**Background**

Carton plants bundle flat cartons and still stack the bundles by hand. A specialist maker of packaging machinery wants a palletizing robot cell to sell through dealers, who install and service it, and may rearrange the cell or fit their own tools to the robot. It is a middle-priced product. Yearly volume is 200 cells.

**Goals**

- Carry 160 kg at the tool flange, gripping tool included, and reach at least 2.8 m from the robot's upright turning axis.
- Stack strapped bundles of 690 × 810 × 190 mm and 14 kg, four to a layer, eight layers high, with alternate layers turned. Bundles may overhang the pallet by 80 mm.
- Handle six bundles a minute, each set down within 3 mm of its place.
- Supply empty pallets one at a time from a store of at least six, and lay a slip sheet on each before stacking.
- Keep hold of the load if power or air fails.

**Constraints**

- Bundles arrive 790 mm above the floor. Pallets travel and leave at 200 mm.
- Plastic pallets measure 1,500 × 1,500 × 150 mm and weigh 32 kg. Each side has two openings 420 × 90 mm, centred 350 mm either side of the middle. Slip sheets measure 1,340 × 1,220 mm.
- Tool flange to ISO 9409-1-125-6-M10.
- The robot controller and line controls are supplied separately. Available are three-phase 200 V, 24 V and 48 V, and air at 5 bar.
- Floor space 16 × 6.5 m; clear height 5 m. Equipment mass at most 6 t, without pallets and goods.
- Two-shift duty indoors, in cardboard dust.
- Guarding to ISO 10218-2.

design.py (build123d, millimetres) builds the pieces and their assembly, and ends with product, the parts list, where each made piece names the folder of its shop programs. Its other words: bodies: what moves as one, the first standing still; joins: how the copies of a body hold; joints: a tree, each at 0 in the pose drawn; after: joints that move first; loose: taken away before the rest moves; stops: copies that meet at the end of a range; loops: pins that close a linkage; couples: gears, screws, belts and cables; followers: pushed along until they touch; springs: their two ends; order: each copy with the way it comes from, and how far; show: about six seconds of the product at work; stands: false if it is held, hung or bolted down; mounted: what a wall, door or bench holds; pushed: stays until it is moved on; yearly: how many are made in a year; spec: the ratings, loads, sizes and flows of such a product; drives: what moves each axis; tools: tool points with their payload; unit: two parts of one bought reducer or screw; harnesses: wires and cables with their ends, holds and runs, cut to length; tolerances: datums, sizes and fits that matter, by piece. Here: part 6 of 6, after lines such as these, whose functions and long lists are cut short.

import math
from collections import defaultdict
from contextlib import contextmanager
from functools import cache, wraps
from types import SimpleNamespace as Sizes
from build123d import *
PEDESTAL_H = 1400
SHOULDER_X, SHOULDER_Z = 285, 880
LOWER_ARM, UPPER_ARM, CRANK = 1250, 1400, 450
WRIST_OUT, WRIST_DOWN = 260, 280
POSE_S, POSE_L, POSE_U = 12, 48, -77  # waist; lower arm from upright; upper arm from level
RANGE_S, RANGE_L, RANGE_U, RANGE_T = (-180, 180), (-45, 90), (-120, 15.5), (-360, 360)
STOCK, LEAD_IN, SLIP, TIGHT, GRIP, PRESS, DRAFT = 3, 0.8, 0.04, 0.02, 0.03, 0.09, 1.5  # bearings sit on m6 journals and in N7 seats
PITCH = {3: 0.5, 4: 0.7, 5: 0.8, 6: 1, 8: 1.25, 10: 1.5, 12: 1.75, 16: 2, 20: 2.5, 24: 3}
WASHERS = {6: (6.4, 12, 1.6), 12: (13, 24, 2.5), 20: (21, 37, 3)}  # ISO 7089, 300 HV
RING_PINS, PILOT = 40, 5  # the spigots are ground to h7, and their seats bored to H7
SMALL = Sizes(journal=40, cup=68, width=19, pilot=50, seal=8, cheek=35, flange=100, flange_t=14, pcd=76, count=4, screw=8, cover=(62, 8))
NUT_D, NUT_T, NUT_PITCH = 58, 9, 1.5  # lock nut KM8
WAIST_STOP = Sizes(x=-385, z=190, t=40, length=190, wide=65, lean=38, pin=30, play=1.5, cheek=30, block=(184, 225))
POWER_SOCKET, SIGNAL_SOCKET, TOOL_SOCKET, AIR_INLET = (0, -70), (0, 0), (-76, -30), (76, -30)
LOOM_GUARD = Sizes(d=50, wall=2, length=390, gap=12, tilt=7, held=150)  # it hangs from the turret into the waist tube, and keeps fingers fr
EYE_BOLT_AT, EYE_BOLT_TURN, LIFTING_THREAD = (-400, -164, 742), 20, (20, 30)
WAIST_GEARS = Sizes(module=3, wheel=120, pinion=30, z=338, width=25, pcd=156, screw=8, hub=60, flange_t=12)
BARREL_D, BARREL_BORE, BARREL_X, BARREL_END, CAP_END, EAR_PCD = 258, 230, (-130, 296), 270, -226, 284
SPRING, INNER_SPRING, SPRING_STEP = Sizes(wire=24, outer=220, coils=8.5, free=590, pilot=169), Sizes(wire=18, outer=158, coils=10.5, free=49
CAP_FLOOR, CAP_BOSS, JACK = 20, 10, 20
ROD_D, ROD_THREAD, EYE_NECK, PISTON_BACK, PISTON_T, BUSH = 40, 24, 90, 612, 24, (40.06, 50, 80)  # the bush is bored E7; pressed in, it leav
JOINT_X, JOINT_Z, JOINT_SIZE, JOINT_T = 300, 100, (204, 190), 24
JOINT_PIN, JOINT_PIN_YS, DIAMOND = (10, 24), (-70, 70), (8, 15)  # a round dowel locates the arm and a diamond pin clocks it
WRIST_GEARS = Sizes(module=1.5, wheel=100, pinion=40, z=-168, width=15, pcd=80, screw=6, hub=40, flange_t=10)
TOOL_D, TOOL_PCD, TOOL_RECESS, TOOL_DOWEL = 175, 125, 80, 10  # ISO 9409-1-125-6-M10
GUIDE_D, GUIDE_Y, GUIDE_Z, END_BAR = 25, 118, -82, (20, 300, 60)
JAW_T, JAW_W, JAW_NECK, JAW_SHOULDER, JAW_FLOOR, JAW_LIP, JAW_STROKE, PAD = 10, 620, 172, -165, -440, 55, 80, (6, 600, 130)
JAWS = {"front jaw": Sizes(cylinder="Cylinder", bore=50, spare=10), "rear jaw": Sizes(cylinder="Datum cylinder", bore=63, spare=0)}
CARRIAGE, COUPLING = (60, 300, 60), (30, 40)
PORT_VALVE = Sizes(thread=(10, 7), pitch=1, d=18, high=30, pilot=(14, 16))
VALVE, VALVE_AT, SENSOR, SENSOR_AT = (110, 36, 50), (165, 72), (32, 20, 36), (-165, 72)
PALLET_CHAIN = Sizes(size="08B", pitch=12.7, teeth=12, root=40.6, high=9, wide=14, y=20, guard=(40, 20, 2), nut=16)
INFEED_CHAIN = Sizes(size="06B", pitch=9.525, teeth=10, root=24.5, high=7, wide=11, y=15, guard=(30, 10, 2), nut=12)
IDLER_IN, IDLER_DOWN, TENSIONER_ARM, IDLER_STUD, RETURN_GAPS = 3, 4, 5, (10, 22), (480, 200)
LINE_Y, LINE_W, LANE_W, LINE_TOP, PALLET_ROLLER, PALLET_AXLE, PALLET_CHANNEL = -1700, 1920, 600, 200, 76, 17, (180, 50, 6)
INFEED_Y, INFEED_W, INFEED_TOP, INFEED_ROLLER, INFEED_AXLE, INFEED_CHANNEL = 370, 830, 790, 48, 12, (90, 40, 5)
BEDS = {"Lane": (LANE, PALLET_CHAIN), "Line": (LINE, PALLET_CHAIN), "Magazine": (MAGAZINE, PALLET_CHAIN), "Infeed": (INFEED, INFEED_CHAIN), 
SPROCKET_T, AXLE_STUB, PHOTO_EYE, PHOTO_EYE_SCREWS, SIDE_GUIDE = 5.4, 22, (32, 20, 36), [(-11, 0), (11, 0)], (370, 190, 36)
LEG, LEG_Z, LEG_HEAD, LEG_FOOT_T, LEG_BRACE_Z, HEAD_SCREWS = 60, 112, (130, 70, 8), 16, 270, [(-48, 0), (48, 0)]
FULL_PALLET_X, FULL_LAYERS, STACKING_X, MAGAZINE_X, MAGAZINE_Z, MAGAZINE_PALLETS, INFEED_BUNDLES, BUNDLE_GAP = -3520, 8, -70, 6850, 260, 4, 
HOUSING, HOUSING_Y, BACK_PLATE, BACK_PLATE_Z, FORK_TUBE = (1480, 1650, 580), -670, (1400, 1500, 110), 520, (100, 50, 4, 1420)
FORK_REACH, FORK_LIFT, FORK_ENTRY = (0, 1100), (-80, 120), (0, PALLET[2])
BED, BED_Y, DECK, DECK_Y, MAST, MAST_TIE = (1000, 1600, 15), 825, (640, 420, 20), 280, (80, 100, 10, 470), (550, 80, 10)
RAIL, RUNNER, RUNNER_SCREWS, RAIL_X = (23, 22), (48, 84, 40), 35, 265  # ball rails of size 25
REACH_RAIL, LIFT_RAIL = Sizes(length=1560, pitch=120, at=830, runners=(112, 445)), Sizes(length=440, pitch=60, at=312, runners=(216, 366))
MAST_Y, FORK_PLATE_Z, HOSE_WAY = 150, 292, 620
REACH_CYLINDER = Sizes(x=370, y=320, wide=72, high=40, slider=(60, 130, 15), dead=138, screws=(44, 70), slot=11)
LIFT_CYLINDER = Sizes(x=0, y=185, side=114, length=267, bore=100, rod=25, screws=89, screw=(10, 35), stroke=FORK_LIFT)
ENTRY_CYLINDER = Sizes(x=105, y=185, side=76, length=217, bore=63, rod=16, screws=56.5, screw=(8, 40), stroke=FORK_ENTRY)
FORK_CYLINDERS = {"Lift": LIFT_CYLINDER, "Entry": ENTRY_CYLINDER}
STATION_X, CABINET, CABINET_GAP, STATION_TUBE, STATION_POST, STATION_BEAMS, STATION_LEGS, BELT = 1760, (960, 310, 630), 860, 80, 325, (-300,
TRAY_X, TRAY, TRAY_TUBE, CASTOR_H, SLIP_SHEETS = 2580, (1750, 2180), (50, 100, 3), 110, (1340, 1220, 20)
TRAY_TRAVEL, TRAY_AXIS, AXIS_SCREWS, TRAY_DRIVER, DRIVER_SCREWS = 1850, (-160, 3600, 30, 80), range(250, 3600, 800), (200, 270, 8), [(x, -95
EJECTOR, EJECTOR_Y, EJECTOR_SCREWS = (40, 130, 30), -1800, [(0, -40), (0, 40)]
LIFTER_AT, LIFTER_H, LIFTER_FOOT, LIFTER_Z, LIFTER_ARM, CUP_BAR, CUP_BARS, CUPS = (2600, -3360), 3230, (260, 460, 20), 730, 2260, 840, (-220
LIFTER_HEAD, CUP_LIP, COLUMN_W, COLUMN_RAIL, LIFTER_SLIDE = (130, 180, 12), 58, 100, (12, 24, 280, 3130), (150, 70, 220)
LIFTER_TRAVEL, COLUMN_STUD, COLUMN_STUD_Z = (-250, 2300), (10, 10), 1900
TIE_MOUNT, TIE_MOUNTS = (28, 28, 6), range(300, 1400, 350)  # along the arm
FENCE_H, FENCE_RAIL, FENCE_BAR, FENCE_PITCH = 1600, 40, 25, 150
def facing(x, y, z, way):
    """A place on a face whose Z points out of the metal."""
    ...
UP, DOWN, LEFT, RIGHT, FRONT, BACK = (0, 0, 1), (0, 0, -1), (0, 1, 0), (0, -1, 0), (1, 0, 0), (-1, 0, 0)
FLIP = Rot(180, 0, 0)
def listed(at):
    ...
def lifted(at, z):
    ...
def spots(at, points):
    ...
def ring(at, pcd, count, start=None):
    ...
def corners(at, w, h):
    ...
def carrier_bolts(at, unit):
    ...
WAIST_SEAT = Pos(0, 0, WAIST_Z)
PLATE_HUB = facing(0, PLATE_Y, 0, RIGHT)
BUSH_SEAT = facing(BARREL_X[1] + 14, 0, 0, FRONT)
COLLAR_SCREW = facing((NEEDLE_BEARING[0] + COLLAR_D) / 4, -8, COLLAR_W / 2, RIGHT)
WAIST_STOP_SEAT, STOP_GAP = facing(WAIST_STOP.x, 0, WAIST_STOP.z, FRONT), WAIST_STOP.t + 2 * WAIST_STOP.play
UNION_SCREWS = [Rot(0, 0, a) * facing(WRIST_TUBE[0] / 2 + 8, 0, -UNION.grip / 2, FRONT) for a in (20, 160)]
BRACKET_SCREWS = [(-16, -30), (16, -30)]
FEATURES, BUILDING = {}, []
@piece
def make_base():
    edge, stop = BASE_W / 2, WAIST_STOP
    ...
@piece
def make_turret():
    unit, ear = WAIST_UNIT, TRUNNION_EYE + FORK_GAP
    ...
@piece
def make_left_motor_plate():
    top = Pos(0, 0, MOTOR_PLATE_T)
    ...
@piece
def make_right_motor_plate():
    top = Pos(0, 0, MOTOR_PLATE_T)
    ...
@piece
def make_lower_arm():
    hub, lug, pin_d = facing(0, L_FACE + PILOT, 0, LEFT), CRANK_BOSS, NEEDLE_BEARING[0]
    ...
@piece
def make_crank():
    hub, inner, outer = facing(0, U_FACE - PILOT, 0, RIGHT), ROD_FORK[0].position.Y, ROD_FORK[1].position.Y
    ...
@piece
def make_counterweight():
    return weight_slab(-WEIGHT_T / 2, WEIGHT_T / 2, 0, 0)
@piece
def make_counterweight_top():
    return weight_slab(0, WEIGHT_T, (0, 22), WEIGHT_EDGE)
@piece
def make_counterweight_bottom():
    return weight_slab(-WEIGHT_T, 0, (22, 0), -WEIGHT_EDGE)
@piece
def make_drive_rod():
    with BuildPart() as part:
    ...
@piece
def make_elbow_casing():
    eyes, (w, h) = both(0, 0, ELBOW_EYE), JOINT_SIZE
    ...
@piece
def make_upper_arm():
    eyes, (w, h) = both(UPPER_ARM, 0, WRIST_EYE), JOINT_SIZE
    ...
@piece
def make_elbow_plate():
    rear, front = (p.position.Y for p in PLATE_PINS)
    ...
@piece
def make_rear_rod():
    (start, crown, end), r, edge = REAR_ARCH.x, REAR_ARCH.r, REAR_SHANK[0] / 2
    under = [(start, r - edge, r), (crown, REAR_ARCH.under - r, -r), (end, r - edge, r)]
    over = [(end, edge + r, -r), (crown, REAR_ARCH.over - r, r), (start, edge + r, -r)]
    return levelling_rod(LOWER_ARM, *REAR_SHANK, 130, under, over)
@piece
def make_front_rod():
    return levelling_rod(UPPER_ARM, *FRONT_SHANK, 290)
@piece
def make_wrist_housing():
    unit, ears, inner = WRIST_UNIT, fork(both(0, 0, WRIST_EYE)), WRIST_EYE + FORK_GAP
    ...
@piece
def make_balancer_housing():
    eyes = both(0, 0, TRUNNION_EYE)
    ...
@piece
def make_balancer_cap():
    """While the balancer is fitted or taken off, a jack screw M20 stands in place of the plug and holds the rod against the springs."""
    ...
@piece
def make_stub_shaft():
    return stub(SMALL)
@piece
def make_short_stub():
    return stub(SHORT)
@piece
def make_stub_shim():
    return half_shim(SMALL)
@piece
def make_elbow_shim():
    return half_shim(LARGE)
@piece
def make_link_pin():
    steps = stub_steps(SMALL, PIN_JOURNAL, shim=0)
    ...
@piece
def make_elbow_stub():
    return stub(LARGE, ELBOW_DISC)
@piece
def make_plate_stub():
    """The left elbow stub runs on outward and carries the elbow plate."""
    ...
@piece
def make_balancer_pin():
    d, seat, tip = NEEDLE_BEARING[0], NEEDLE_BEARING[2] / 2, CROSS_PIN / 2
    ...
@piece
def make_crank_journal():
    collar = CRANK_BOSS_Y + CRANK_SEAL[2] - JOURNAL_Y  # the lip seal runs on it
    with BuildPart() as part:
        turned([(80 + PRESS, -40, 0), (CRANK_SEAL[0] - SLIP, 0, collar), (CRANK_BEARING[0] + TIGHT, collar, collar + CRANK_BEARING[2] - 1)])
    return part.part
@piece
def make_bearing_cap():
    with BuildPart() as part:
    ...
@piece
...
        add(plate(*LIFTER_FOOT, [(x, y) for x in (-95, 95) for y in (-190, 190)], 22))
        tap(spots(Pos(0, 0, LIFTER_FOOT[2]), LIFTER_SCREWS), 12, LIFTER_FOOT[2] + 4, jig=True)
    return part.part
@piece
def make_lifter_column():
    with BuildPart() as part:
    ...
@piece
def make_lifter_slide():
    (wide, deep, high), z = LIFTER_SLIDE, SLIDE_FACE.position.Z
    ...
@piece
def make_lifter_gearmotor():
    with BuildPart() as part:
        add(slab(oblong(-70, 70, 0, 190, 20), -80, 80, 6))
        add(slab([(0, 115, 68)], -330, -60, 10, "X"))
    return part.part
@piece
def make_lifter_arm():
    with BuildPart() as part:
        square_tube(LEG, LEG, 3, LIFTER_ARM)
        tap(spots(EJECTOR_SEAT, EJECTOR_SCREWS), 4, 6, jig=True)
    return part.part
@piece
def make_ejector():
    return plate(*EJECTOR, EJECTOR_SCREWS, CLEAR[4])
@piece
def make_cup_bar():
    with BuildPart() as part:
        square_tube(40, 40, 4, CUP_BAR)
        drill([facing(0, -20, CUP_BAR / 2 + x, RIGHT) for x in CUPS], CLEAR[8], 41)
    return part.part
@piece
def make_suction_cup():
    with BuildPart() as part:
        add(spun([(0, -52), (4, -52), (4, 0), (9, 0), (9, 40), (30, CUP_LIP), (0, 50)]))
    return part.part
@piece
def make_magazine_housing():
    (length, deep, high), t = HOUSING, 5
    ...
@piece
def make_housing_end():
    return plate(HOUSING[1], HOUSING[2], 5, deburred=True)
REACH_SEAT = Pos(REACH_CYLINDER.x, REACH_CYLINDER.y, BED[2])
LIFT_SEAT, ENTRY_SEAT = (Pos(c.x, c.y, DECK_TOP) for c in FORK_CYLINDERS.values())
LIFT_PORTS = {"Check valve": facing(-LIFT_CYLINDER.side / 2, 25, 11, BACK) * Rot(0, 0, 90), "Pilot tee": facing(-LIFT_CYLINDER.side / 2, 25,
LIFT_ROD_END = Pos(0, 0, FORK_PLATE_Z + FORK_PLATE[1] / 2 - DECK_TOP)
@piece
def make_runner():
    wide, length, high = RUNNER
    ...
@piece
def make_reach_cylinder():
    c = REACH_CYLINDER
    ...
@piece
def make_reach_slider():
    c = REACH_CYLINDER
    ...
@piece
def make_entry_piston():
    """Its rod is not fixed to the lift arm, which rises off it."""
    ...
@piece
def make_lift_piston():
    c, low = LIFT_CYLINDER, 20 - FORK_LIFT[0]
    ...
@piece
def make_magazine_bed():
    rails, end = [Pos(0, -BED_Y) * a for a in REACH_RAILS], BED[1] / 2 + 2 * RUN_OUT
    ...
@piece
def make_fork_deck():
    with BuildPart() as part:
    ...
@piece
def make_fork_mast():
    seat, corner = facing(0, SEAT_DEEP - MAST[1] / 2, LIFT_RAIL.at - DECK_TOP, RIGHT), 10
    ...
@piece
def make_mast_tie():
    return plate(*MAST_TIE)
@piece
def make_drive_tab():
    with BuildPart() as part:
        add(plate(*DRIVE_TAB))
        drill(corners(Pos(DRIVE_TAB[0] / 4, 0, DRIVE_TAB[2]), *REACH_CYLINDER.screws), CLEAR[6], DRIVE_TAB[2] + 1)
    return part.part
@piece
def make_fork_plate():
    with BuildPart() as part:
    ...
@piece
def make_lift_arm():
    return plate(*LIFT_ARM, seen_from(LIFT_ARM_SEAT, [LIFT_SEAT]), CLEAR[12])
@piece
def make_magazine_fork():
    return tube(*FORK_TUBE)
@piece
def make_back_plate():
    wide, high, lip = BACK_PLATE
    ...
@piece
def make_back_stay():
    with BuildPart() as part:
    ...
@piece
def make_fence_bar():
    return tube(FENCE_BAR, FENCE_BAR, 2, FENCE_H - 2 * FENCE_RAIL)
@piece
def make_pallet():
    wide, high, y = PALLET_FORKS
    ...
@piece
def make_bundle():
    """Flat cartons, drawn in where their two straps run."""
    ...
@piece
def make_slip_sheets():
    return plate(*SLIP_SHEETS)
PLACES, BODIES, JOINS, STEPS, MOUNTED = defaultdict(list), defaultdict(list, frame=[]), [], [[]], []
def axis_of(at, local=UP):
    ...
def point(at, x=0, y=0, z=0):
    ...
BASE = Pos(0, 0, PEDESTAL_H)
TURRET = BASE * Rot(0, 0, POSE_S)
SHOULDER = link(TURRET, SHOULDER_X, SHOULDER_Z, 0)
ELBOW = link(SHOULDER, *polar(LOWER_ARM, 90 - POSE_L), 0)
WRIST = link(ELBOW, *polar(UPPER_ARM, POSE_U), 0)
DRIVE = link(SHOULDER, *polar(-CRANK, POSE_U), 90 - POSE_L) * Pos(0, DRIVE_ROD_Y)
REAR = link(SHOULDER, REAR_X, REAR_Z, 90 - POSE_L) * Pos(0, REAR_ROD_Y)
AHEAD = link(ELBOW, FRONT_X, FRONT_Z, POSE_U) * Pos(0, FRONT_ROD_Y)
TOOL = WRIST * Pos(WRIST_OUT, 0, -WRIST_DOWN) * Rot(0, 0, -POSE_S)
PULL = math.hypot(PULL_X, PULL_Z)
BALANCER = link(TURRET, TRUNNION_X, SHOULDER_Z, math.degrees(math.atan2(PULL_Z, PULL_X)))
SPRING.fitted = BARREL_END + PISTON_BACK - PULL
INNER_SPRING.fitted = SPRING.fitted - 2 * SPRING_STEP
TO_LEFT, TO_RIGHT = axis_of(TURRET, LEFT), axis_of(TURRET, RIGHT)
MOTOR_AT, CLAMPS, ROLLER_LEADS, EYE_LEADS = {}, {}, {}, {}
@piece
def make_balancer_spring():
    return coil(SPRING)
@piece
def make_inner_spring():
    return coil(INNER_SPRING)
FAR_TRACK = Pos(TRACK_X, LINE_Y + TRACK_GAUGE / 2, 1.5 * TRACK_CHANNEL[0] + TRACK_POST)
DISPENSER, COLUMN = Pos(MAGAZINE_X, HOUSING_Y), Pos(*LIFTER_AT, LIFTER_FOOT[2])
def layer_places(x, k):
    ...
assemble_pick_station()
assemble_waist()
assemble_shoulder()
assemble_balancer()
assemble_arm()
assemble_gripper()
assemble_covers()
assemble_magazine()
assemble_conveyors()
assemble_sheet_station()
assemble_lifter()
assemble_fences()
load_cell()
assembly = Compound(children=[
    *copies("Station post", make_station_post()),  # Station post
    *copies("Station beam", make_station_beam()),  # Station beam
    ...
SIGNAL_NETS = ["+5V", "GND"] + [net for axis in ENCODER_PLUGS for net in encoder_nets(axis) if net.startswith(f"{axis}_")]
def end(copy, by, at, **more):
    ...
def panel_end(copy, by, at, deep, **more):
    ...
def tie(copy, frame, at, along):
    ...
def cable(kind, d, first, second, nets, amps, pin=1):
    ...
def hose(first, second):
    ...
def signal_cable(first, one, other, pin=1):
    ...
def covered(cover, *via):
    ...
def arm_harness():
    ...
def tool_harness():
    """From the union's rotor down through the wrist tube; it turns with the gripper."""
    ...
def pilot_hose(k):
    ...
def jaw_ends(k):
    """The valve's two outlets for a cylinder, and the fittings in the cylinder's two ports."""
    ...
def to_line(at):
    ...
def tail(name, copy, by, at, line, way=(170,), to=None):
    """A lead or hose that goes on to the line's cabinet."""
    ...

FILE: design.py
def magazine_hoses():
    outside = lambda x: DISPENSER * facing(x, HOUSING[1] + 40, 25, RIGHT)
    on_bed = lambda side, *ys: [point(DISPENSER, side * (BED[0] / 2 - 35), y, BED[2] + 10) for y in ys]
    reach, lift, entry = REACH_CYLINDER, DISPENSER * LIFT_SEAT * facing(-LIFT_CYLINDER.side / 2, 0, 0, BACK), DISPENSER * ENTRY_SEAT * facing(0, ENTRY_CYLINDER.side / 2, 0, LEFT) * HALVES[1]
    far = FORK_REACH[1] + reach.dead
    hoses = [tail(f"Forks {side}", "Reach cylinder-1", by, DISPENSER * REACH_SEAT * facing(reach.wide / 2, y, 20, FRONT), line, way, outside(HOSE_WAY + x))
             for side, by, line, y, way, x in (("out", "fitting", hose("unit", "line"), 30 - reach.dead, [1560, *on_bed(1, 300, 1400)], 20), ("in", "fitting", hose("unit", "line"), far - 30, [290], -20),
                                               ("switches", "lead", signal_cable("unit", "FORKS_OUT", "FORKS_IN"), far - 70, [335], 0))]
    ends, cables = {"line": to_line(outside(-HOSE_WAY))}, []
    for (name, c), face in zip(FORK_CYLINDERS.items(), (lift, entry)):
        for side, by, z in (("up", "fitting", 30), ("switches", "lead", c.length / 2), ("down", "fitting", c.length - 12)):
            ends[f"{name} {side}"] = end(f"{name} barrel-1", by, face * Pos(0, z))
        cables += [hose(f"{name} up", "line"), hose(f"{name} down", "line"), signal_cable(f"{name} switches", f"{name.upper()}_UP", f"{name.upper()}_DOWN", 1 + 4 * bool(cables))]
    at_port = lambda fitting, spot: end(f"{fitting}-{len(PLACES[fitting])}", "fitting", DISPENSER * LIFT_SEAT * LIFT_PORTS[fitting] * spot)
    ends.update({"Lift up": at_port("Check valve", Pos(0, 0, PORT_VALVE.high)), "Lift down": at_port("Pilot tee", Pos(0, 0, PORT_VALVE.high))})
    pilot = facing(PORT_VALVE.pilot[0], 0, PORT_VALVE.pilot[1], FRONT)
    hoses.append({"name": "Lift pilot hose", "after": f"Pilot tee-{len(PLACES['Pilot tee'])}", "ends": {"tee": at_port("Pilot tee", pilot), "valve": at_port("Check valve", pilot)},
                  "runs": [["tee", 218, "valve"]], "cables": [hose("tee", "valve")]})
    holds = {"deck": CLAMPS["deck hoses"], "bed": CLAMPS["bed hoses"], "entry": {"at": point(DISPENSER, 20, 275, 200), "along": list(BACK)}}
    loop = [point(DISPENSER, x, y, 280) for x, y in ((-365, 860), (-410, 980), (-460, 900))]  # a U that follows the carriage
    past_mast = point(DISPENSER, -230, 290, 300)
    way_out = [point(DISPENSER, -HOSE_WAY + 60, 720, 200), *on_bed(-1, 950, 1400)]
    runs = [["Lift up", 485, past_mast, "deck"], ["Lift switches", 420, past_mast, "deck"], ["Lift down", 350, past_mast, "deck"],
            ["Entry up", 160, "entry"], ["Entry switches", 120, "entry"], ["Entry down", 140, "entry"],
            ["entry", 455, past_mast, "deck"], covered("spiral", "deck", 970, *loop, "bed", 1385, *way_out, "line")]
    return hoses + [{"name": "Fork lift", "after": "@forks", "ends": ends, "holds": holds, "cables": cables, "runs": runs}]


def lifter_supply(ejector):
    """Air and signals for the ejector: from the column in a hanging U to the slide, and along the arm."""
    inlet = lambda by, x: end("Ejector-1", by, ejector * facing(x, -EJECTOR[1] / 2, 0, RIGHT))
    fixed, moving = CLAMPS["column hoses"], CLAMPS["slide hoses"]
    ends = {"line": to_line(Pos(fixed["at"]) * facing(0, 0, 165, DOWN)), "air": inlet("fitting", -9), "valve": inlet("M8 6", 9)}
    ties = {f"tie {k}": tie(f"Tie mount-{k}", at, (0, 0, TIE_MOUNT[2] + 6), LEFT) for k, at in enumerate(PLACES["Tie mount"], 1)}
    (x0, y, _), (x1, _, z) = fixed["at"], moving["at"]
    loop = [[x0, y, z - 200], [(x0 + x1) / 2, y, z - 295], [x1, y, z - 200]]
    along_arm = [way for name in ties for way in (TIE_MOUNTS.step, name)][1:]
    runs = [covered("spiral", "line", 170, "column", 1880, *loop, "slide", 495, *along_arm), ["tie 4", 155, "air"], ["tie 4", 120, "valve"]]
    return {"name": "Lifter supply", "after": "@suction head", "ends": ends, "holds": {"column": fixed, "slide": moving, **ties}, "runs": runs,
            "cables": [hose("air", "line"), cable("6x0.25 robot cable", 5.6, "valve", "line", ["+24V", "SUCK", "0V", "VACUUM", "RELEASE", "0V"], 0.1)]}


def line_harnesses():
    motor = cable("4x1 cable", 7, "unit", "line", ["+48V", "RUN", "0V", "SPEED"], 4)
    past_the_end = lambda at: {"way": [260], "to": Pos(at.position) * facing(-220, 60, 0, FRONT)}
    tails = [tail(f"Lead of {copy}", copy, "lead", at, motor, **past_the_end(at) if "Lane" in copy else {}) for copy, at in ROLLER_LEADS.items()] + magazine_hoses()
    tails.append(tail("Tray motor", "Tray axis-1", "lead", FAR_TRACK * facing(TRAY_AXIS[0], 20, 0, BACK), motor))
    tails.append(tail("Belt motor", "Belt drive-1", "lead", PLACES["Belt drive"][0] * facing(BELT_DRIVE_X - 55, 0, -15, DOWN), motor))
    tails.append(tail("Lifter motor", "Lifter gearmotor-1", "lead", COLUMN * facing(-330, 0, LIFTER_H + 115, BACK), cable("4x1.5 cable", 8, "unit", "line", ["+48V", "STEP", "0V", "DIRECTION"], 10)))
    tails += [tail(f"Lead of {copy}", copy, "lead", at, cable("3x0.25 cable", 4.2, "unit", "line", ["+24V", signal, "0V"], 0.05)) for signal, (copy, at) in EYE_LEADS.items()]
    ejector = Pos(LIFTER_AT[0], EJECTOR_Y, LIFTER_Z + (LEG + EJECTOR[2]) / 2)
    tails.append(lifter_supply(ejector))
    pairs = []
    for k, cup in enumerate(PLACES["Suction cup"], 1):
        x, y, _ = cup.position - ejector.position
        outlet = ejector * facing(math.copysign(EJECTOR[0] / 2, x), math.copysign(15 if abs(x) > 200 else 45, y), 0, FRONT if x > 0 else BACK)
        pairs.append((end("Ejector-1", "fitting", outlet), end(f"Suction cup-{k}", "fitting", cup * Pos(0, 0, -52) * FLIP), 630 if abs(x) > 200 else 460))
    return tails + [{"name": f"Sheet lifter {k}", "after": "@suction head", "ends": {"ejector": a, "far": b}, "runs": [["ejector", length, "far"]], "cables": [hose("ejector", "far")]}
                    for k, (a, b, length) in enumerate(pairs, 1)]


SENSOR_Z = FRAME_UNDER - SENSOR[2] / 2
HARNESSES = [
    arm_harness(),
    tool_harness(),
    *[pilot_hose(k) for k in range(len(JAWS))],
    {"name": "Signal link", "after": "Signal socket-1",
     "ends": {"socket": panel_end("Signal socket-1", "heavy-duty 24", SIGNAL_SOCKET, 12, keyed="coding pins"), "board": {"board": "Battery board-1", "ref": "J5"}},
     "runs": [covered("sleeve", "socket", 265, point(BASE, -445, -70, 130), point(BASE, -440, -55, 215), "board")],
     "cables": [cable("2x0.25 cable", 3.4, "socket", "board", SIGNAL_NETS[:2], 0.5),
                *[cable("2x0.14 screened twisted pair cable", 3.4, "socket", "board", SIGNAL_NETS[k:k + 3], 0.05, k + 1) for k in range(2, len(SIGNAL_NETS), 3)]]},
    {"name": "Sensor lead", "after": "Bundle sensor-1",
     "ends": {"valve": end("Valve-1", "M8 3", TOOL * facing(VALVE_AT[0] - VALVE[0] / 2, VALVE_AT[1], SENSOR_Z, BACK)),
              "sensor": end("Bundle sensor-1", "M8 3", TOOL * facing(SENSOR_AT[0] + SENSOR[0] / 2, SENSOR_AT[1], SENSOR_Z, FRONT))},
     "runs": [["valve", 205, "sensor"]], "cables": [cable("3x0.25 cable", 4.2, "valve", "sensor", ["+24V", "0V", "BUNDLE"], 0.05)]},
    *[{"name": f"Front jaw, {side}", "after": "Valve-1", "ends": {name: at for name, at in jaw_ends(0).items() if side in name},
       "runs": [[f"{side} outlet", length, point(TOOL, x, 30, -195), f"{side} port"]], "cables": [hose(f"{side} outlet", f"{side} port")]} for side, length, x in (("open", 215, 140), ("shut", 185, 200))],
    {"name": "Rear jaw", "after": CLAMPS["hoses"]["by"], "ends": jaw_ends(1),
     "holds": {"clamp": CLAMPS["hoses"], **{name: {"at": point(TOOL * GRIPPER_TIES[1], x, 0, -141), "along": list(BACK)} for name, x in (("before", -110), ("behind", 35))}},
     "runs": [["open outlet", 125, "before"], ["shut outlet", 145, "before"], covered("spiral", "before", 110, "clamp", 35, "behind"), ["behind", 130, "open port"], ["behind", 235, "shut port"]],
     "cables": [hose(f"{side} outlet", f"{side} port") for side in ("open", "shut")]},
    *line_harnesses(),
]


# ======== The product ========

BLUE, GREY, PALE, DARK, YELLOW = "#2d7cbc paint", "#9a9a9a paint", "#dcdcdc paint", "#1c1c1c paint", "#b9bb1e paint"
DUCTILE, GREY_IRON, A356, ALLOY, C45, MILD, SHEET, ALU = "ductile iron", "cast iron", "aluminium A356", "alloy steel 42CrMo4", "steel C45", "mild steel S235", "steel DC01", "aluminium 6061-T6"
MADE = [
    (DUCTILE, BLUE, "Base, Turret, Lower arm, Crank, Drive rod, Elbow casing, Rear rod, Balancer housing"),
    (GREY_IRON, BLUE, "Left motor plate, Right motor plate, Counterweight, Counterweight top, Counterweight bottom"),
    (A356, BLUE, "Upper arm, Elbow plate, Front rod, Wrist housing, Balancer cap"),
    (ALLOY, BLUE, "Stub shaft, Short stub, Link pin, Elbow stub, Plate stub"),
    (ALLOY, "steel", "Balancer pin, Crank journal, Balancer rod, Waist pinion, Waist gear, Wrist pinion, Wrist gear"),
    (C45, "blackened steel", "Waist tube, Wrist tube, Tool flange, Spring plate, Rod eye"),
    ("spring steel", "blackened steel", "Balancer spring, Inner spring"),
    ("stainless steel 304", "steel", "Stub shim, Elbow shim"),
    ("hardened shaft steel", "steel", "Guide shaft"),
    (ALU, BLUE, "Bearing cap"),
    (ALU, DARK, "Tool adapter, Gripper frame, End bar, Jaw carriage, Bundle stop"),
    ("structural steel S355", DARK, "Jaw, Datum jaw, Stop lever"),
    ("rubber NBR", "black rubber", "Jaw pad"),
    (SHEET, BLUE, "Motor shroud, Casing cover"),
    (MILD, BLUE, "Connector panel, Short bracket, Tall bracket, Waist bracket, Low bracket, Wrist bracket"),
    ("FR4", "green plastic", "Battery board"),
    (MILD, "#b4b4b4 paint", "Pedestal foot, Pedestal shell, Pedestal hatch shell, Pedestal hatch, Pedestal top"),
    (SHEET, PALE, "Cabinet, Cabinet side, Cabinet end"),
    (MILD, GREY, "Lane rail, Line rail, Magazine rail, Infeed rail, Short infeed rail, Leg, Leg brace, Leg head, Leg foot, Station beam, Station post, Track rail, Track post, Tray side, Tray beam, "
                 "Tray deck, Tray guide, Lifter foot, Lifter head, Lifter arm, Cup bar, Magazine housing, Housing end, Magazine fork, Back plate, Back stay, "
                 "Leg gusset, Side guide, Guide arm, Tray driver, Magazine bed, Fork deck, Fork mast, Mast tie, Drive tab, Fork plate, Lift arm"),
    (MILD, GREY, ", ".join(f"{bed} chain guard, {bed} return guide" for bed in BEDS)),
    (MILD, YELLOW, ", ".join(name for name in PLACES if name.startswith("Fence"))),
]
MATERIAL = {name.lower().replace(" ", "_"): material for material, _, names in MADE for name in names.split(", ")}


def threaded(at, size, depth, male=False, pitch=None):
    return [{"male": male, "d": size, "pitch": pitch or PITCH[size], "from": point(a), "to": point(a, z=-depth)} for a in listed(at)]

def planned_threads(folder):
    threads = []
    for f in FEATURES.get("make_" + folder, []):
        if f.kind == "thread":
            threads += threaded(Pos(0, 0, f.tip), f.d, f.tip - f.root, True, f.pitch)
        elif f.kind in ("tap", "jig") and f.size == ROD_THREAD:
            threads += threaded(f.at, f.size, f.depth)
    return {"threads": threads} if threads else {}


def bought(what, finish, grams, threads=None, **more):
    return {"bought": what, "finish": finish, "grams": grams, **({"threads": threads} if threads else {}), **more}


def catalogue():
    pieces = {}
    for material, finish, names in MADE:
        for name in names.split(", "):
            folder = name.lower().replace(" ", "_")
            pieces[name] = {"folder": folder, "material": material, "finish": finish, **planned_threads(folder)}
    # The arm's screws are of class 12.9. They go in with thread-locking compound, as do the threads of the balancer's rod.
    pieces.update({name: {"bought": "ISO4762 " + name.split()[1], "finish": "blackened steel"} for name in PLACES if name.startswith("Screw")})
    pieces.update({name: {"bought": "ISO4017 " + name.split()[2], "finish": "zinc steel"} for name in PLACES if name.startswith("Hex screw")})
    pieces.update({name: {"bought": "ISO4026 " + name.split()[2], "finish": "blackened steel"} for name in PLACES if name.startswith("Set screw")})
    for kind, rating, kg in (("Motor", "4.4 kW, 28.4 N m", 23), ("Long motor", "5.5 kW, 35 N m", 29), ("Wrist motor", "1.3 kW, 8.3 N m", 9)):
        m, what = MOTORS[kind], f"AC servo motor 200 V {rating}, up to 4500 rpm, with oil seal, 24 V holding brake and absolute encoder"
        for part, finish, share in (("housing", BLUE, 260), ("stator", "copper", 380), ("rotor", "steel", 210), ("brake", "blackened steel", 110), ("encoder", "black plastic", 10), ("bearing", "steel", 15)):
            pieces[f"{kind} {part}"] = bought(what, finish, kg * share, part == "rotor" and threaded(facing(0, 0, -m.end, DOWN), m.end_screw, 24))
    for kind, what, masses in (("Waist", "hollow cycloidal reducer RV-320C, 35.61:1", (24500, 30000, 2200, 110, 7200, 1200, 3600)),
                               ("Arm", "cycloidal reducer RV-450E, 171:1", (20300, 24500, 2000, 90, 6000, 1500, 590)),
                               ("Wrist", "hollow cycloidal reducer RV-50C, 32.54:1", (4700, 4900, 350, 30, 860, 135, 780))):
        u, threads = REDUCERS[kind], {}
        if kind in CENTRE_GEARS:
            gears, seat = CENTRE_GEARS[kind][:2]
            threads = {"carrier": threaded([a * FLIP for a in carrier_bolts(Location(), u)], u.bolt, 2.2 * u.bolt), "input": threaded(ring(Pos(0, 0, seat), gears.pcd, 6), gears.screw, gears.flange_t)}
        for part, grams in zip(("case", "carrier", "main bearing", "seal", "disc", "crankshaft", "input"), masses):
            pieces[f"{kind} reducer {part}"] = bought(what, {"case": BLUE, "seal": "black rubber"}.get(part, "steel"), grams, threads.get(part))
        pieces[f"{kind} reducer seal"]["material"] = "rubber NBR"
    for number, kind, grams in (("32008", "tapered roller", 280), ("32014", "tapered roller", 860), ("6824", "ball", 560), ("6812", "ball", 110), ("NA6909", "sealed C3 needle roller", 500)):
        for half in ("inner", "outer"):
            pieces[f"Bearing {number} {half} ring"] = bought(f"{kind} bearing {number}", "steel", grams / 2)
    for half, grams in (("inner", 410), ("outer", 1040)):  # the rollers stay with the outer ring
        pieces[f"Bearing NU1020 {half} ring"] = bought("C3 cylindrical roller bearing NU1020", "steel", grams)
    for name, size, grams in (("Lip seal 50", "50x68x8", 20), ("Lip seal 80", "80x110x10", 60), ("Waist seal", "100x125x12", 75), ("Wrist seal", "48x62x8", 18), ("Crank seal", "120x150x12", 110)):
        pieces[name] = bought(f"radial lip seal DIN 3760 {size}", "black rubber", grams, material="rubber NBR")
    for d in (12, 15, 18, 23, 31, LOOM_GUARD.d):
        pieces[f"Cable clamp {d}"] = bought(f"two-piece rubber-lined cable clamp {d} with M10 nut", "zinc steel", 2 * d + 10, threaded(Pos(0, 0, 12), 10, 14))
    ports = threaded(list(CYLINDER_PORTS.values()), PORT_VALVE.thread[0], PORT_VALVE.thread[1] + 2, pitch=PORT_VALVE.pitch)
    for name, what, grams in (("Check valve", "pilot-operated check valve", 35), ("Pilot tee", "push-in run tee", 20)):
        pieces[name] = bought(f"{what} M10x1 for 6 mm hose", "nickel", grams, threaded(Location(), *PORT_VALVE.thread, True, PORT_VALVE.pitch))
    for jaw in JAWS.values():
        what = f"compact air cylinder, bore {jaw.bore}, stroke {JAW_STROKE}"
        pieces[f"{jaw.cylinder} barrel"] = bought(what, "aluminium", 20 * jaw.bore, threaded(spots(Pos(0, 0, FRAME_UNDER), CYLINDER_SCREWS), 6, 14) + ports)
        pieces[f"{jaw.cylinder} piston"] = bought(what, "chrome", 10 * jaw.bore, threaded(ROD_END, 10, 22))
    for kind, d, between, chain, grams, drive in (("Pallet", PALLET_ROLLER, LINE_W, PALLET_CHAIN, 14000, "150 W and brake"), ("Lane", PALLET_ROLLER, LANE_W, PALLET_CHAIN, 4700, "150 W and brake"),
                                                  ("Infeed", INFEED_ROLLER, INFEED_W, INFEED_CHAIN, 2300, "50 W")):
        pieces[f"{kind} roller"] = bought(f"conveyor roller {d} x {between} with sprocket, bearings and axle", "zinc steel", grams)
        pieces[f"{kind} drive roller"] = bought(f"conveyor drive roller {d} x {between} with sprocket, gearmotor 48 V {drive}", "zinc steel", grams + 40 * d,
                                                threaded(Pos(0, 0, -between / 2), chain.nut, AXLE_STUB, True))
    for bed, (run, chain) in BEDS.items():
        links = round(2 * (run.rollers - 1) * run.pitch / chain.pitch + chain.teeth + 2 * (math.hypot(IDLER_IN, IDLER_DOWN) - IDLER_IN))
        pieces[f"{bed} chain"] = bought(f"roller chain {chain.size}, {links} links", "blackened steel", round(links * (3.9 if chain is INFEED_CHAIN else 8.9)))
    for size, grams in (("08B", 160), ("06B", 70)):
        pieces[f"Chain idler {size}"] = bought(f"idler sprocket {size} with ball bearing on an M10 stud", "zinc steel", grams, threaded(Location(), *IDLER_STUD, True))
        pieces[f"Chain tensioner {size}"] = bought(f"spring-loaded arm tensioner with sprocket {size} and M10 stud", "zinc steel", 2 * grams, threaded(Location(), *IDLER_STUD, True))
    for name, rail in (("Reach", REACH_RAIL), ("Lift", LIFT_RAIL)):
        what = f"linear ball guide, size 25, rail {rail.length} with two runner blocks"
        pieces[f"{name} rail"] = bought(what, "steel", round(3.2 * rail.length))
        pieces[f"{name} runner"] = bought(what, "steel", 510, threaded(corners(Pos(0, 0, RUNNER[2]), RUNNER_SCREWS, RUNNER_SCREWS), 6, 12))
    belt, lifter = "narrow belt conveyor 100 x 1330 with gearmotor 48 V 60 W", "vertical toothed belt linear actuator, 3 m, with geared servo motor 48 V 400 W and brake"
    reach, lift, entry = (f"{what}, with two end switches 24 V" for what in ("rodless air cylinder, bore 40, stroke 1100", "compact air cylinder, bore 100, stroke 200", "compact air cylinder, bore 63, stroke 150"))
    tray = "toothed belt linear actuator, 3.7 m, with geared servo motor 48 V 150 W"
    barrel_threads = lambda c: threaded(corners(FLIP, c.screws, c.screws), c.screw[0], 22)
    union = "rotary union for one air line, with a slip ring of 6 ways, 24 V 2 A"
    pieces.update({
        **{name: {"bought": "ORING " + name.split()[1], "material": "rubber NBR"} for name in PLACES if name.startswith("O-ring")},
        "Nyloc nut M4": {"bought": "ISO10511 M4"},
        "Nyloc nut M8": {"bought": "ISO7040 M8"},
        "Nyloc nut M10": {"bought": "ISO7040 M10"},
        "Foot nut": {"bought": "ISO4035 M16"},
        "Shim 45": bought("shim ring DIN 988 45x55x0.5", "steel", 3),
        "Shim 30": bought("shim ring DIN 988 30x42x1.2", "steel", 6),
        "Clamp spacer": bought("spacer sleeve 10.5x18x9", "zinc steel", 12),
        "Loom guard": bought("smooth polyamide conduit 50x2, 390 long, with rounded ends", "black plastic", 135),
        "Clamp nut": {"bought": "ISO4035 M10"},
        **{f"Axle nut M{size}": {"bought": f"ISO4035 M{size}"} for size in (12, 16)},
        **{f"Washer M{size}": {"bought": f"ISO7089 M{size}"} for size in WASHERS},
        "Standoff": {"bought": "STANDOFF M3x8"},
        "Panel nut": {"bought": "ISO4035 M12"},
        "Dowel": {"bought": "ISO2338 10x24"},
        "Diamond pin": bought("hardened diamond locating pin 10x24 with press-in shank", "steel", 12),
        "Wide washer M8": bought("large washer ISO 7093 8.4x24x2", "zinc steel", 6),
        "End cover": bought("rubber-cased end cover 125x12", "black rubber", 140),
        "End cover 100": bought("rubber-cased end cover 100x10", "black rubber", 85),
        "End cover 62": bought("rubber-cased end cover 62x8", "black rubber", 30),
        "Grease nipple": bought("grease nipple DIN 71412 A M6", "zinc steel", 3, threaded(Location(), 6, 5.5, True)),
        "Grease nipple M10": bought("grease nipple DIN 71412 A M10", "zinc steel", 8, threaded(Location(), 10, 5.5, True)),
        "Jack plug": bought("hexagon screw plug M20", BLUE, 60, threaded(Location(), JACK, 14, True)),
        "Stop pin": bought("hardened pull dowel ISO 8735 30x100", "steel", 510),
        "Drain plug": bought("hexagon grease drain plug M16", "zinc steel", 38, threaded(Location(), 16, 12, True)),
        "Earth lock washer": bought("serrated lock washer DIN 6798 A 6.4", "zinc steel", 0.3),
        "Shaft washer 35": bought("shaft end washer 9x45x4", "steel", 48),
        "Shaft washer 22": bought("shaft end washer 6.6x32x4", "steel", 24),
        "Lock nut": bought("self-locking shaft nut KM8, M40x1.5", "steel", 85, threaded(Pos(0, 0, NUT_T), SMALL.journal, NUT_T, pitch=NUT_PITCH)),
        "Pin collar": bought("slit clamping collar 45x73x19", "blackened steel", 360, threaded(lifted(COLLAR_SCREW, -8.8), 8, 16)),
        "Rod bush": bought("bronze bush with graphite plugs 40x50x80", "bronze", 460),
        "Guide bush": bought("long flanged linear ball bushing 25x45x165, sealed", "steel", 1250),
        "Floating joint": bought("floating joint M10 for a piston rod", "zinc steel", 160, threaded(Location(), 10, 16, True) + threaded(Pos(0, 0, COUPLING[1]), 10, 22)),
        "Grease plug": bought("grease plug M10", "zinc steel", 14, threaded(Location(), 10, 10, True)),
        "Stop pad": bought("urethane stop 63x40 on a steel base with M10 stud", "black rubber", 220, threaded(Location(), 10, 16, True)),
        "Thin stop pad": bought("urethane stop 63x20, 95 Shore A, on a steel base with M10 stud", "black rubber", 150, threaded(Location(), 10, 16, True)),
        "Buffer": bought("urethane bar 70x180x30 on a steel plate", "black rubber", 1130),
        "Eye bolt": bought("eye bolt DIN 580 M20, 1200 kg", "zinc steel", 450, threaded(Location(), *LIFTING_THREAD, True)),
        "Hoist ring": bought("swivel hoist ring M20, 2000 kg in every direction", "zinc steel", 950, threaded(Location(), *LIFTING_THREAD, True)),
        "Fan": bought("fan 120x38, 24 V 7 W, with finger guard", BLUE, 380),
        "Power socket": bought("modular heavy-duty panel socket 32 B, 500 V, 12 poles of 70 A, 14 of 16 A, leading PE contact", "aluminium", 620),
        "Signal socket": bought("heavy-duty panel socket 6 B, 24 poles, 250 V 10 A", "aluminium", 160),
        "Tool socket": bought("M12 feed-through socket, 8 poles", "nickel", 35, threaded(Location(), 12, 14, True)),
        "Air inlet": bought("bulkhead push-in fitting for 6 mm hose", "nickel", 30, threaded(Location(), 12, 14, True)),
        "Union rotor": bought(union, "steel", 380, threaded(UNION_SCREWS, 5, 8)),
        "Union stator": bought(union, "blackened steel", 470),
        "Valve": bought("block of two 5/2 solenoid valves 24 V 1 W, spring return, with a pressure switch and then a check valve at its inlet, and a sensor input", "#c9a21e plastic", 330, threaded(spots(Pos(0, 0, FRAME_UNDER), VALVE_SCREWS), 4, 14)),
        "Bundle sensor": bought("diffuse photoelectric sensor 24 V", "black plastic", 30, threaded(spots(Pos(0, 0, FRAME_UNDER), SENSOR_SCREWS), 4, 14)),
        "Reach cylinder": bought(reach, "aluminium", 6200),
        "Reach slider": bought(reach, "aluminium", 600, threaded(corners(Pos(0, 0, REACH_CYLINDER.high + REACH_CYLINDER.slider[2]), *REACH_CYLINDER.screws), 6, 12)),
        "Entry barrel": bought(entry, "aluminium", 1500, barrel_threads(ENTRY_CYLINDER)),
        "Entry piston": bought(entry, "chrome", 550),
        "Lift barrel": bought(lift, "aluminium", 3600, barrel_threads(LIFT_CYLINDER) + threaded(list(LIFT_PORTS.values()), PORT_VALVE.thread[0], PORT_VALVE.thread[1] + 2, pitch=PORT_VALVE.pitch)),
        "Lift piston": bought(lift, "chrome", 1400, threaded(LIFT_ROD_END, 12, 20)),
        "Tray axis": bought(tray, GREY, 19000, threaded(AXIS_SEATS, 8, 18)),
        "Tray slider": bought(tray, "aluminium", 850, threaded(spots(DRIVER_SEAT, DRIVER_SCREWS), 8, 15)),
        "Photo eye": bought("diffuse photoelectric sensor 24 V with lead", "black plastic", 40),
        "Ejector": bought("vacuum ejector with six outlets, check valve, suction valve and release valve 24 V 1 W, both shut without current, and vacuum switch", DARK, 350),
        **{name: bought("welded steel mesh 25 x 25 x 3", YELLOW, round(6.7 * (int(name.split()[2]) - FENCE_RAIL)), material=MILD) for name in PLACES if name.startswith("Mesh panel")},
        "Tie mount": bought("self-adhesive cable tie mount 28x28", "black plastic", 2),
        "Levelling foot": bought("levelling foot 80, M16", "zinc steel", 550, threaded(Pos(0, 0, LEG_Z + 20), 16, 100, True)),
        "Station belt": bought(belt, "#0c6b1c plastic", 8000, threaded(spots([facing(x, 0, 0, DOWN) for x in STATION_BEAMS], HEAD_SCREWS), 8, 14) + threaded(stop_screws(BELT[1] / 2), 6, 16)
                               + threaded(spots(STATION_EYE_SEAT, PHOTO_EYE_SCREWS), 4, 12)),
        "Belt drive": bought(belt, DARK, 4000),
        "Tray wheel": bought("weld-on flanged steel track wheel 90", "steel", 2400, material=MILD),
        "Lifter column": bought(lifter, GREY, 58000, threaded(lifted(STUD_SEAT, COLUMN_STUD[1]), *COLUMN_STUD, True)),
        "Lifter slide": bought(lifter, GREY, 4000, threaded(spots(SLIDE_FACE, ARM_SCREWS), 10, 17) + threaded(spots(SLIDE_BRACKET, BRACKET_SCREWS), 6, 11)),
        "Lifter gearmotor": bought(lifter, GREY, 14000),
        "Suction cup": bought("suction cup 60 on a hollow M8 stem", "black rubber", 60, threaded(Location(), 8, 52, True)),
        "Pallet": bought("plastic pallet 1500 x 1500", "#303030 plastic", 32000, prop=True),
        "Bundle": bought("strapped bundle of flat cartons", "#b06f08 paint", 14000, prop=True),
        "Slip sheets": bought("stack of slip sheets", "#c3a58e paint", 18000, prop=True),
    })
    return pieces


def hinge(name, on, moves, at, axis=TO_LEFT, **more):
    return {"name": name, "type": "hinge", "on": on, "moves": moves, "at": point(at), "axis": list(axis), **more}


def from_pose(limits, pose):
    return [limit - pose for limit in limits]


def tool_at(x, y, z, turn=0):
    """Joint values, from the pose as drawn, that bring the tool face to a point."""
    waist = math.degrees(math.atan2(y, x))
    out, up = math.hypot(x, y) - WRIST_OUT - SHOULDER_X, z + WRIST_DOWN - PEDESTAL_H - SHOULDER_Z
    reach = math.hypot(out, up)
    lower = math.atan2(up, out) + math.acos((LOWER_ARM ** 2 + reach ** 2 - UPPER_ARM ** 2) / (2 * LOWER_ARM * reach))
    upper = math.atan2(up - LOWER_ARM * math.sin(lower), out - LOWER_ARM * math.cos(lower))
    values = {"S": waist - POSE_S, "L": 90 - math.degrees(lower) - POSE_L, "U": math.degrees(upper) - POSE_U, "T": turn + POSE_S - waist}
    return {name: round(value, 2) for name, value in values.items()}


JAW_RANGES = {name: [-jaw.spare, JAW_STROKE - jaw.spare] for name, jaw in JAWS.items()}
LET_GO = {"front jaw": JAW_RANGES["front jaw"][1]}
ON_SHEETS = round(point(PLACES["Slip sheets"][0], z=SLIP_SHEETS[2])[2] - point(PLACES["Suction cup"][0], z=CUP_LIP)[2])
SET_X, SET_Y, SET_Z = point(layer_places(STACKING_X, 1)[3], z=JAW_T + 2 - JAW_FLOOR)


def located(face, *fits):
    """Dowel holes and registers, each a point on its axis and a fit, lie within a close zone, square to the joint face."""
    return {"datums": [face], "features": [{"at": at, "d": d, "size": size, "position": 0.025} for at, d, size in fits]}


product = {
    "name": "Four-axis palletizing robot, 160 kg, in its cell",
    "yearly": 200,
    "pieces": catalogue(),
    "bodies": dict(BODIES),
    "joins": JOINS,
    "joints": [
        hinge("S", "frame", "turret", TURRET * WAIST_SEAT, UP, range=from_pose(RANGE_S, POSE_S)),
        # L and U are not free of each other: the controller keeps 22 to 161 degrees between the arms, and each has its whole range at one setting of the other
        hinge("L", "turret", "lower arm", SHOULDER, range=from_pose(RANGE_L, POSE_L), after={"U": -sum(RANGE_L) / 2 - POSE_U}),
        hinge("U", "turret", "crank", SHOULDER, TO_RIGHT, range=from_pose(RANGE_U, POSE_U), after={"L": -sum(RANGE_U) / 2 - POSE_L}),
        hinge("elbow", "lower arm", "upper arm", ELBOW),
        hinge("drive rod", "crank", "drive rod", DRIVE),
        hinge("elbow plate", "lower arm", "elbow plate", ELBOW * PLATE_HUB),
        hinge("rear rod", "turret", "rear rod", REAR),
        hinge("front rod", "elbow plate", "front rod", AHEAD),
        hinge("wrist pivot", "upper arm", "wrist", WRIST),
        hinge("T", "wrist", "flange", TOOL, UP, range=from_pose(RANGE_T, -POSE_S)),
        hinge("trunnion", "turret", "balancer", BALANCER),
        {"name": "balancer rod", "type": "slide", "on": "balancer", "moves": "balancer rod", "at": point(BALANCER * BUSH_SEAT), "axis": axis_of(BALANCER, FRONT)},
        hinge("waist gear", "turret", "waist gear", TURRET * Pos(0, 0, WAIST_GEARS.z), UP),
        hinge("wrist gear", "wrist", "wrist gear", WRIST * Pos(WRIST_OUT, 0, WRIST_GEARS.z), UP),
        *[hinge(f"{axis} rotor", "wrist" if axis == "T" else "turret", f"{axis} rotor", at, axis_of(at)) for axis, at in MOTOR_AT.items()],
        *[{"name": jaw, "type": "slide", "on": "flange", "moves": jaw, "at": point(TOOL * half, JAW_X, 0, GUIDE_Z), "axis": axis_of(half, FRONT), "range": JAW_RANGES[jaw]}
          for jaw, half in zip(JAWS, HALVES)],
        # The bundle has no guide: it lies between the pads and on the front jaw's lip, and stays on the pallet when that opens and the gripper rises
        {"name": "bundle", "type": "slide", "on": "flange", "moves": "bundle", "at": point(TOOL, z=JAW_FLOOR), "axis": list(DOWN), "range": [0, 230], "loose": True, "after": LET_GO},
        hinge("stop lever", "frame", "stop lever", BASE * WAIST_STOP_SEAT, BACK, range=[0, 2 * WAIST_STOP.lean]),

        {"name": "fork reach", "type": "slide", "on": "frame", "moves": "fork carriage", "at": point(DISPENSER * REACH_SEAT), "axis": list(LEFT), "range": list(FORK_REACH)},
        {"name": "fork lift", "type": "slide", "on": "fork carriage", "moves": "forks", "at": point(DISPENSER * LIFT_SEAT), "axis": list(UP), "range": list(FORK_LIFT)},
        {"name": "fork entry", "type": "slide", "on": "fork carriage", "moves": "entry piston", "at": point(DISPENSER * ENTRY_SEAT), "axis": list(UP), "range": list(FORK_ENTRY),
         "after": {"fork lift": FORK_LIFT[0] + FORK_ENTRY[1]}},
        {"name": "stack", "type": "slide", "on": "forks", "moves": "stack", "at": [MAGAZINE_X, LINE_Y, MAGAZINE_Z], "axis": list(RIGHT), "range": list(FORK_REACH), "loose": True},
        {"name": "tray", "type": "slide", "on": "frame", "moves": "tray", "at": point(FAR_TRACK * DRIVER_SEAT), "axis": list(FRONT), "range": [0, TRAY_TRAVEL]},
        {"name": "lifter", "type": "slide", "on": "frame", "moves": "lifter", "at": point(COLUMN * SLIDE_FACE), "axis": list(UP), "range": list(LIFTER_TRAVEL), "after": {"tray": TRAY_TRAVEL}},
    ],
    "stops": [
        *[{"joint": name, "at": at, "between": [f"{jaw.cylinder} piston-1", f"{jaw.cylinder} barrel-1"]} for name, jaw in JAWS.items() for at in JAW_RANGES[name]],
        *[{"joint": "stop lever", "at": at, "between": ["Stop lever-1", "Base-1"]} for at in (0, 2 * WAIST_STOP.lean)],
        *[{"joint": "fork reach", "at": at, "between": ["Reach slider-1", "Reach cylinder-1"]} for at in FORK_REACH],
        *[{"joint": "fork lift", "at": at, "between": ["Lift piston-1", "Lift barrel-1"]} for at in FORK_LIFT],
        *[{"joint": "fork entry", "at": at, "between": ["Entry piston-1", "Entry barrel-1"]} for at in FORK_ENTRY],
    ],
    "followers": [{"joint": "stop lever", "between": ["Stop lever-1", "Turret-1"], "pushed": True}],
    "loops": [
        {"between": ["drive rod", "upper arm"], "at": point(DRIVE, LOWER_ARM), "axis": TO_LEFT},
        {"between": ["rear rod", "elbow plate"], "at": point(REAR, LOWER_ARM), "axis": TO_LEFT},
        {"between": ["front rod", "wrist"], "at": point(AHEAD, UPPER_ARM), "axis": TO_LEFT},
        {"between": ["balancer rod", "lower arm"], "at": point(BALANCER, PULL), "axis": TO_LEFT},
    ],
    "couples": [
        {"follows": "waist gear", "drive": "S", "ratio": -35.61, "between": ["Waist reducer input-1", "Waist reducer carrier-1"], "unit": True},
        {"follows": "S rotor", "drive": "waist gear", "ratio": -WAIST_GEARS.wheel / WAIST_GEARS.pinion, "between": ["Waist pinion-1", "Waist gear-1"]},
        {"follows": "L rotor", "drive": "L", "ratio": 171, "between": ["Arm reducer input-1", "Arm reducer crankshaft-1"], "unit": True},
        {"follows": "U rotor", "drive": "U", "ratio": 171, "between": ["Arm reducer input-2", "Arm reducer crankshaft-4"], "unit": True},
        {"follows": "wrist gear", "drive": "T", "ratio": 32.54, "between": ["Wrist reducer input-1", "Wrist reducer carrier-1"], "unit": True},
        {"follows": "T rotor", "drive": "wrist gear", "ratio": -WRIST_GEARS.wheel / WRIST_GEARS.pinion, "between": ["Wrist pinion-1", "Wrist gear-1"]},
    ],
    "springs": [{"copy": copy, "from": ["balancer", point(BALANCER, BARREL_END - step_in, (spring.outer - spring.wire) / 2)],
                 "to": ["balancer rod", point(BALANCER, PULL - PISTON_BACK + step_in, (spring.outer - spring.wire) / 2)]}
                for copy, spring, step_in in (("Balancer spring-1", SPRING, 0), ("Inner spring-1", INNER_SPRING, SPRING_STEP))],
    # With 160 kg the weight asks up to 5,900 N m of L; the balancer gives up to 3,700, and leaves the drive 2,500 at most. With its counterweight U needs 2,100.
    # The motors give their rated torque up to 1,500 rpm. The top speeds, near 4,000 rpm, last for fractions of a second, in the motors' intermittent range.
    "drives": [
        {"joint": "S", "by": ["Motor stator-1", "Motor rotor-1"], "rated": 3100, "peak": 7800, "speed": 140, "brake": True},
        {"joint": "L", "by": ["Long motor stator-1", "Long motor rotor-1"], "rated": 4400, "peak": 11000, "speed": 140, "brake": True},
        {"joint": "U", "by": ["Motor stator-2", "Motor rotor-2"], "rated": 4100, "peak": 10300, "speed": 140, "brake": True},
        {"joint": "T", "by": ["Wrist motor stator-1", "Wrist motor rotor-1"], "rated": 490, "peak": 1225, "speed": 305, "brake": True},
        {"joint": "front jaw", "by": ["Cylinder barrel-1", "Cylinder piston-1"], "rated": 820, "peak": 980, "speed": 300},
        {"joint": "rear jaw", "by": ["Datum cylinder barrel-1", "Datum cylinder piston-1"], "rated": 1400, "peak": 1550, "speed": 300},
        {"joint": "fork reach", "by": ["Reach cylinder-1", "Reach slider-1"], "rated": 560, "peak": 620, "speed": 300},
        {"joint": "fork lift", "by": ["Lift barrel-1", "Lift piston-1"], "rated": 3680, "peak": 3920, "speed": 80},
        {"joint": "fork entry", "by": ["Entry barrel-1", "Entry piston-1"], "rated": 1400, "peak": 1550, "speed": 80},
        {"joint": "tray", "by": ["Tray axis-1", "Tray slider-1"], "rated": 300, "peak": 600, "speed": 400},
        {"joint": "lifter", "by": ["Lifter column-1", "Lifter slide-1"], "rated": 600, "peak": 1200, "speed": 500, "brake": True},
    ],
    "tools": [{"on": "Tool flange-1", "at": point(TOOL), "payload_kg": 160}],
    "tolerances": {
        **{name: located([JOINT_X, 0, JOINT_Z + JOINT_SIZE[1] / 2 - 18], *[([JOINT_X + depth, y, JOINT_Z], JOINT_PIN[0], "H7") for y in JOINT_PIN_YS])
           for name, depth in (("Elbow casing", -6), ("Upper arm", 6))},
        "Tool flange": located([0, TOOL_RECESS / 2 + 8, 0], ([0, 0, PILOT / 2], TOOL_RECESS, "H7"), ([TOOL_PCD / 2, 0, 6], TOOL_DOWEL, "H7")),
        "Tool adapter": located([0, TOOL_RECESS / 2 + 8, 0], ([0, 0, PILOT / 2], TOOL_RECESS - SLIP, "h7"), ([TOOL_PCD / 2, 0, -6], TOOL_DOWEL, "H7")),
    },
    "harnesses": HARNESSES,
    "order": STEPS[0],
    # Each bundle is set down with the datum jaw toward the layer's middle, so that the front jaw opens over the pallet's edge.
    "show": [
        {"move": {**tool_at(1900, 300, 2250), "fork lift": LINE_TOP - MAGAZINE_Z, "lifter": ON_SHEETS}, "seconds": 0.8},
        {"move": tool_at(SET_X, SET_Y - 400, SET_Z + 900, 90), "seconds": 1.4},
        {"move": {**tool_at(SET_X, SET_Y, SET_Z, 90), "lifter": 300}, "seconds": 0.9},
        {"move": LET_GO, "seconds": 0.4},
        {"move": {**tool_at(SET_X, SET_Y, SET_Z + 220, 90), "bundle": 222}, "seconds": 0.6},
        {"move": {"rear jaw": JAW_STROKE, "fork reach": 400, "stack": 400, "tray": 500, "lifter": 1000}, "seconds": 2},
    ],
    "stands": False,
    # The pedestal's anchors are tightened through its hatch. They and the cleats that fix the cell's other equipment to the floor are left off
    "mounted": MOUNTED,
    "spec": {"grams": 5_100_000, "mates": [["Tool flange-1", "PCD 125"]]},
}
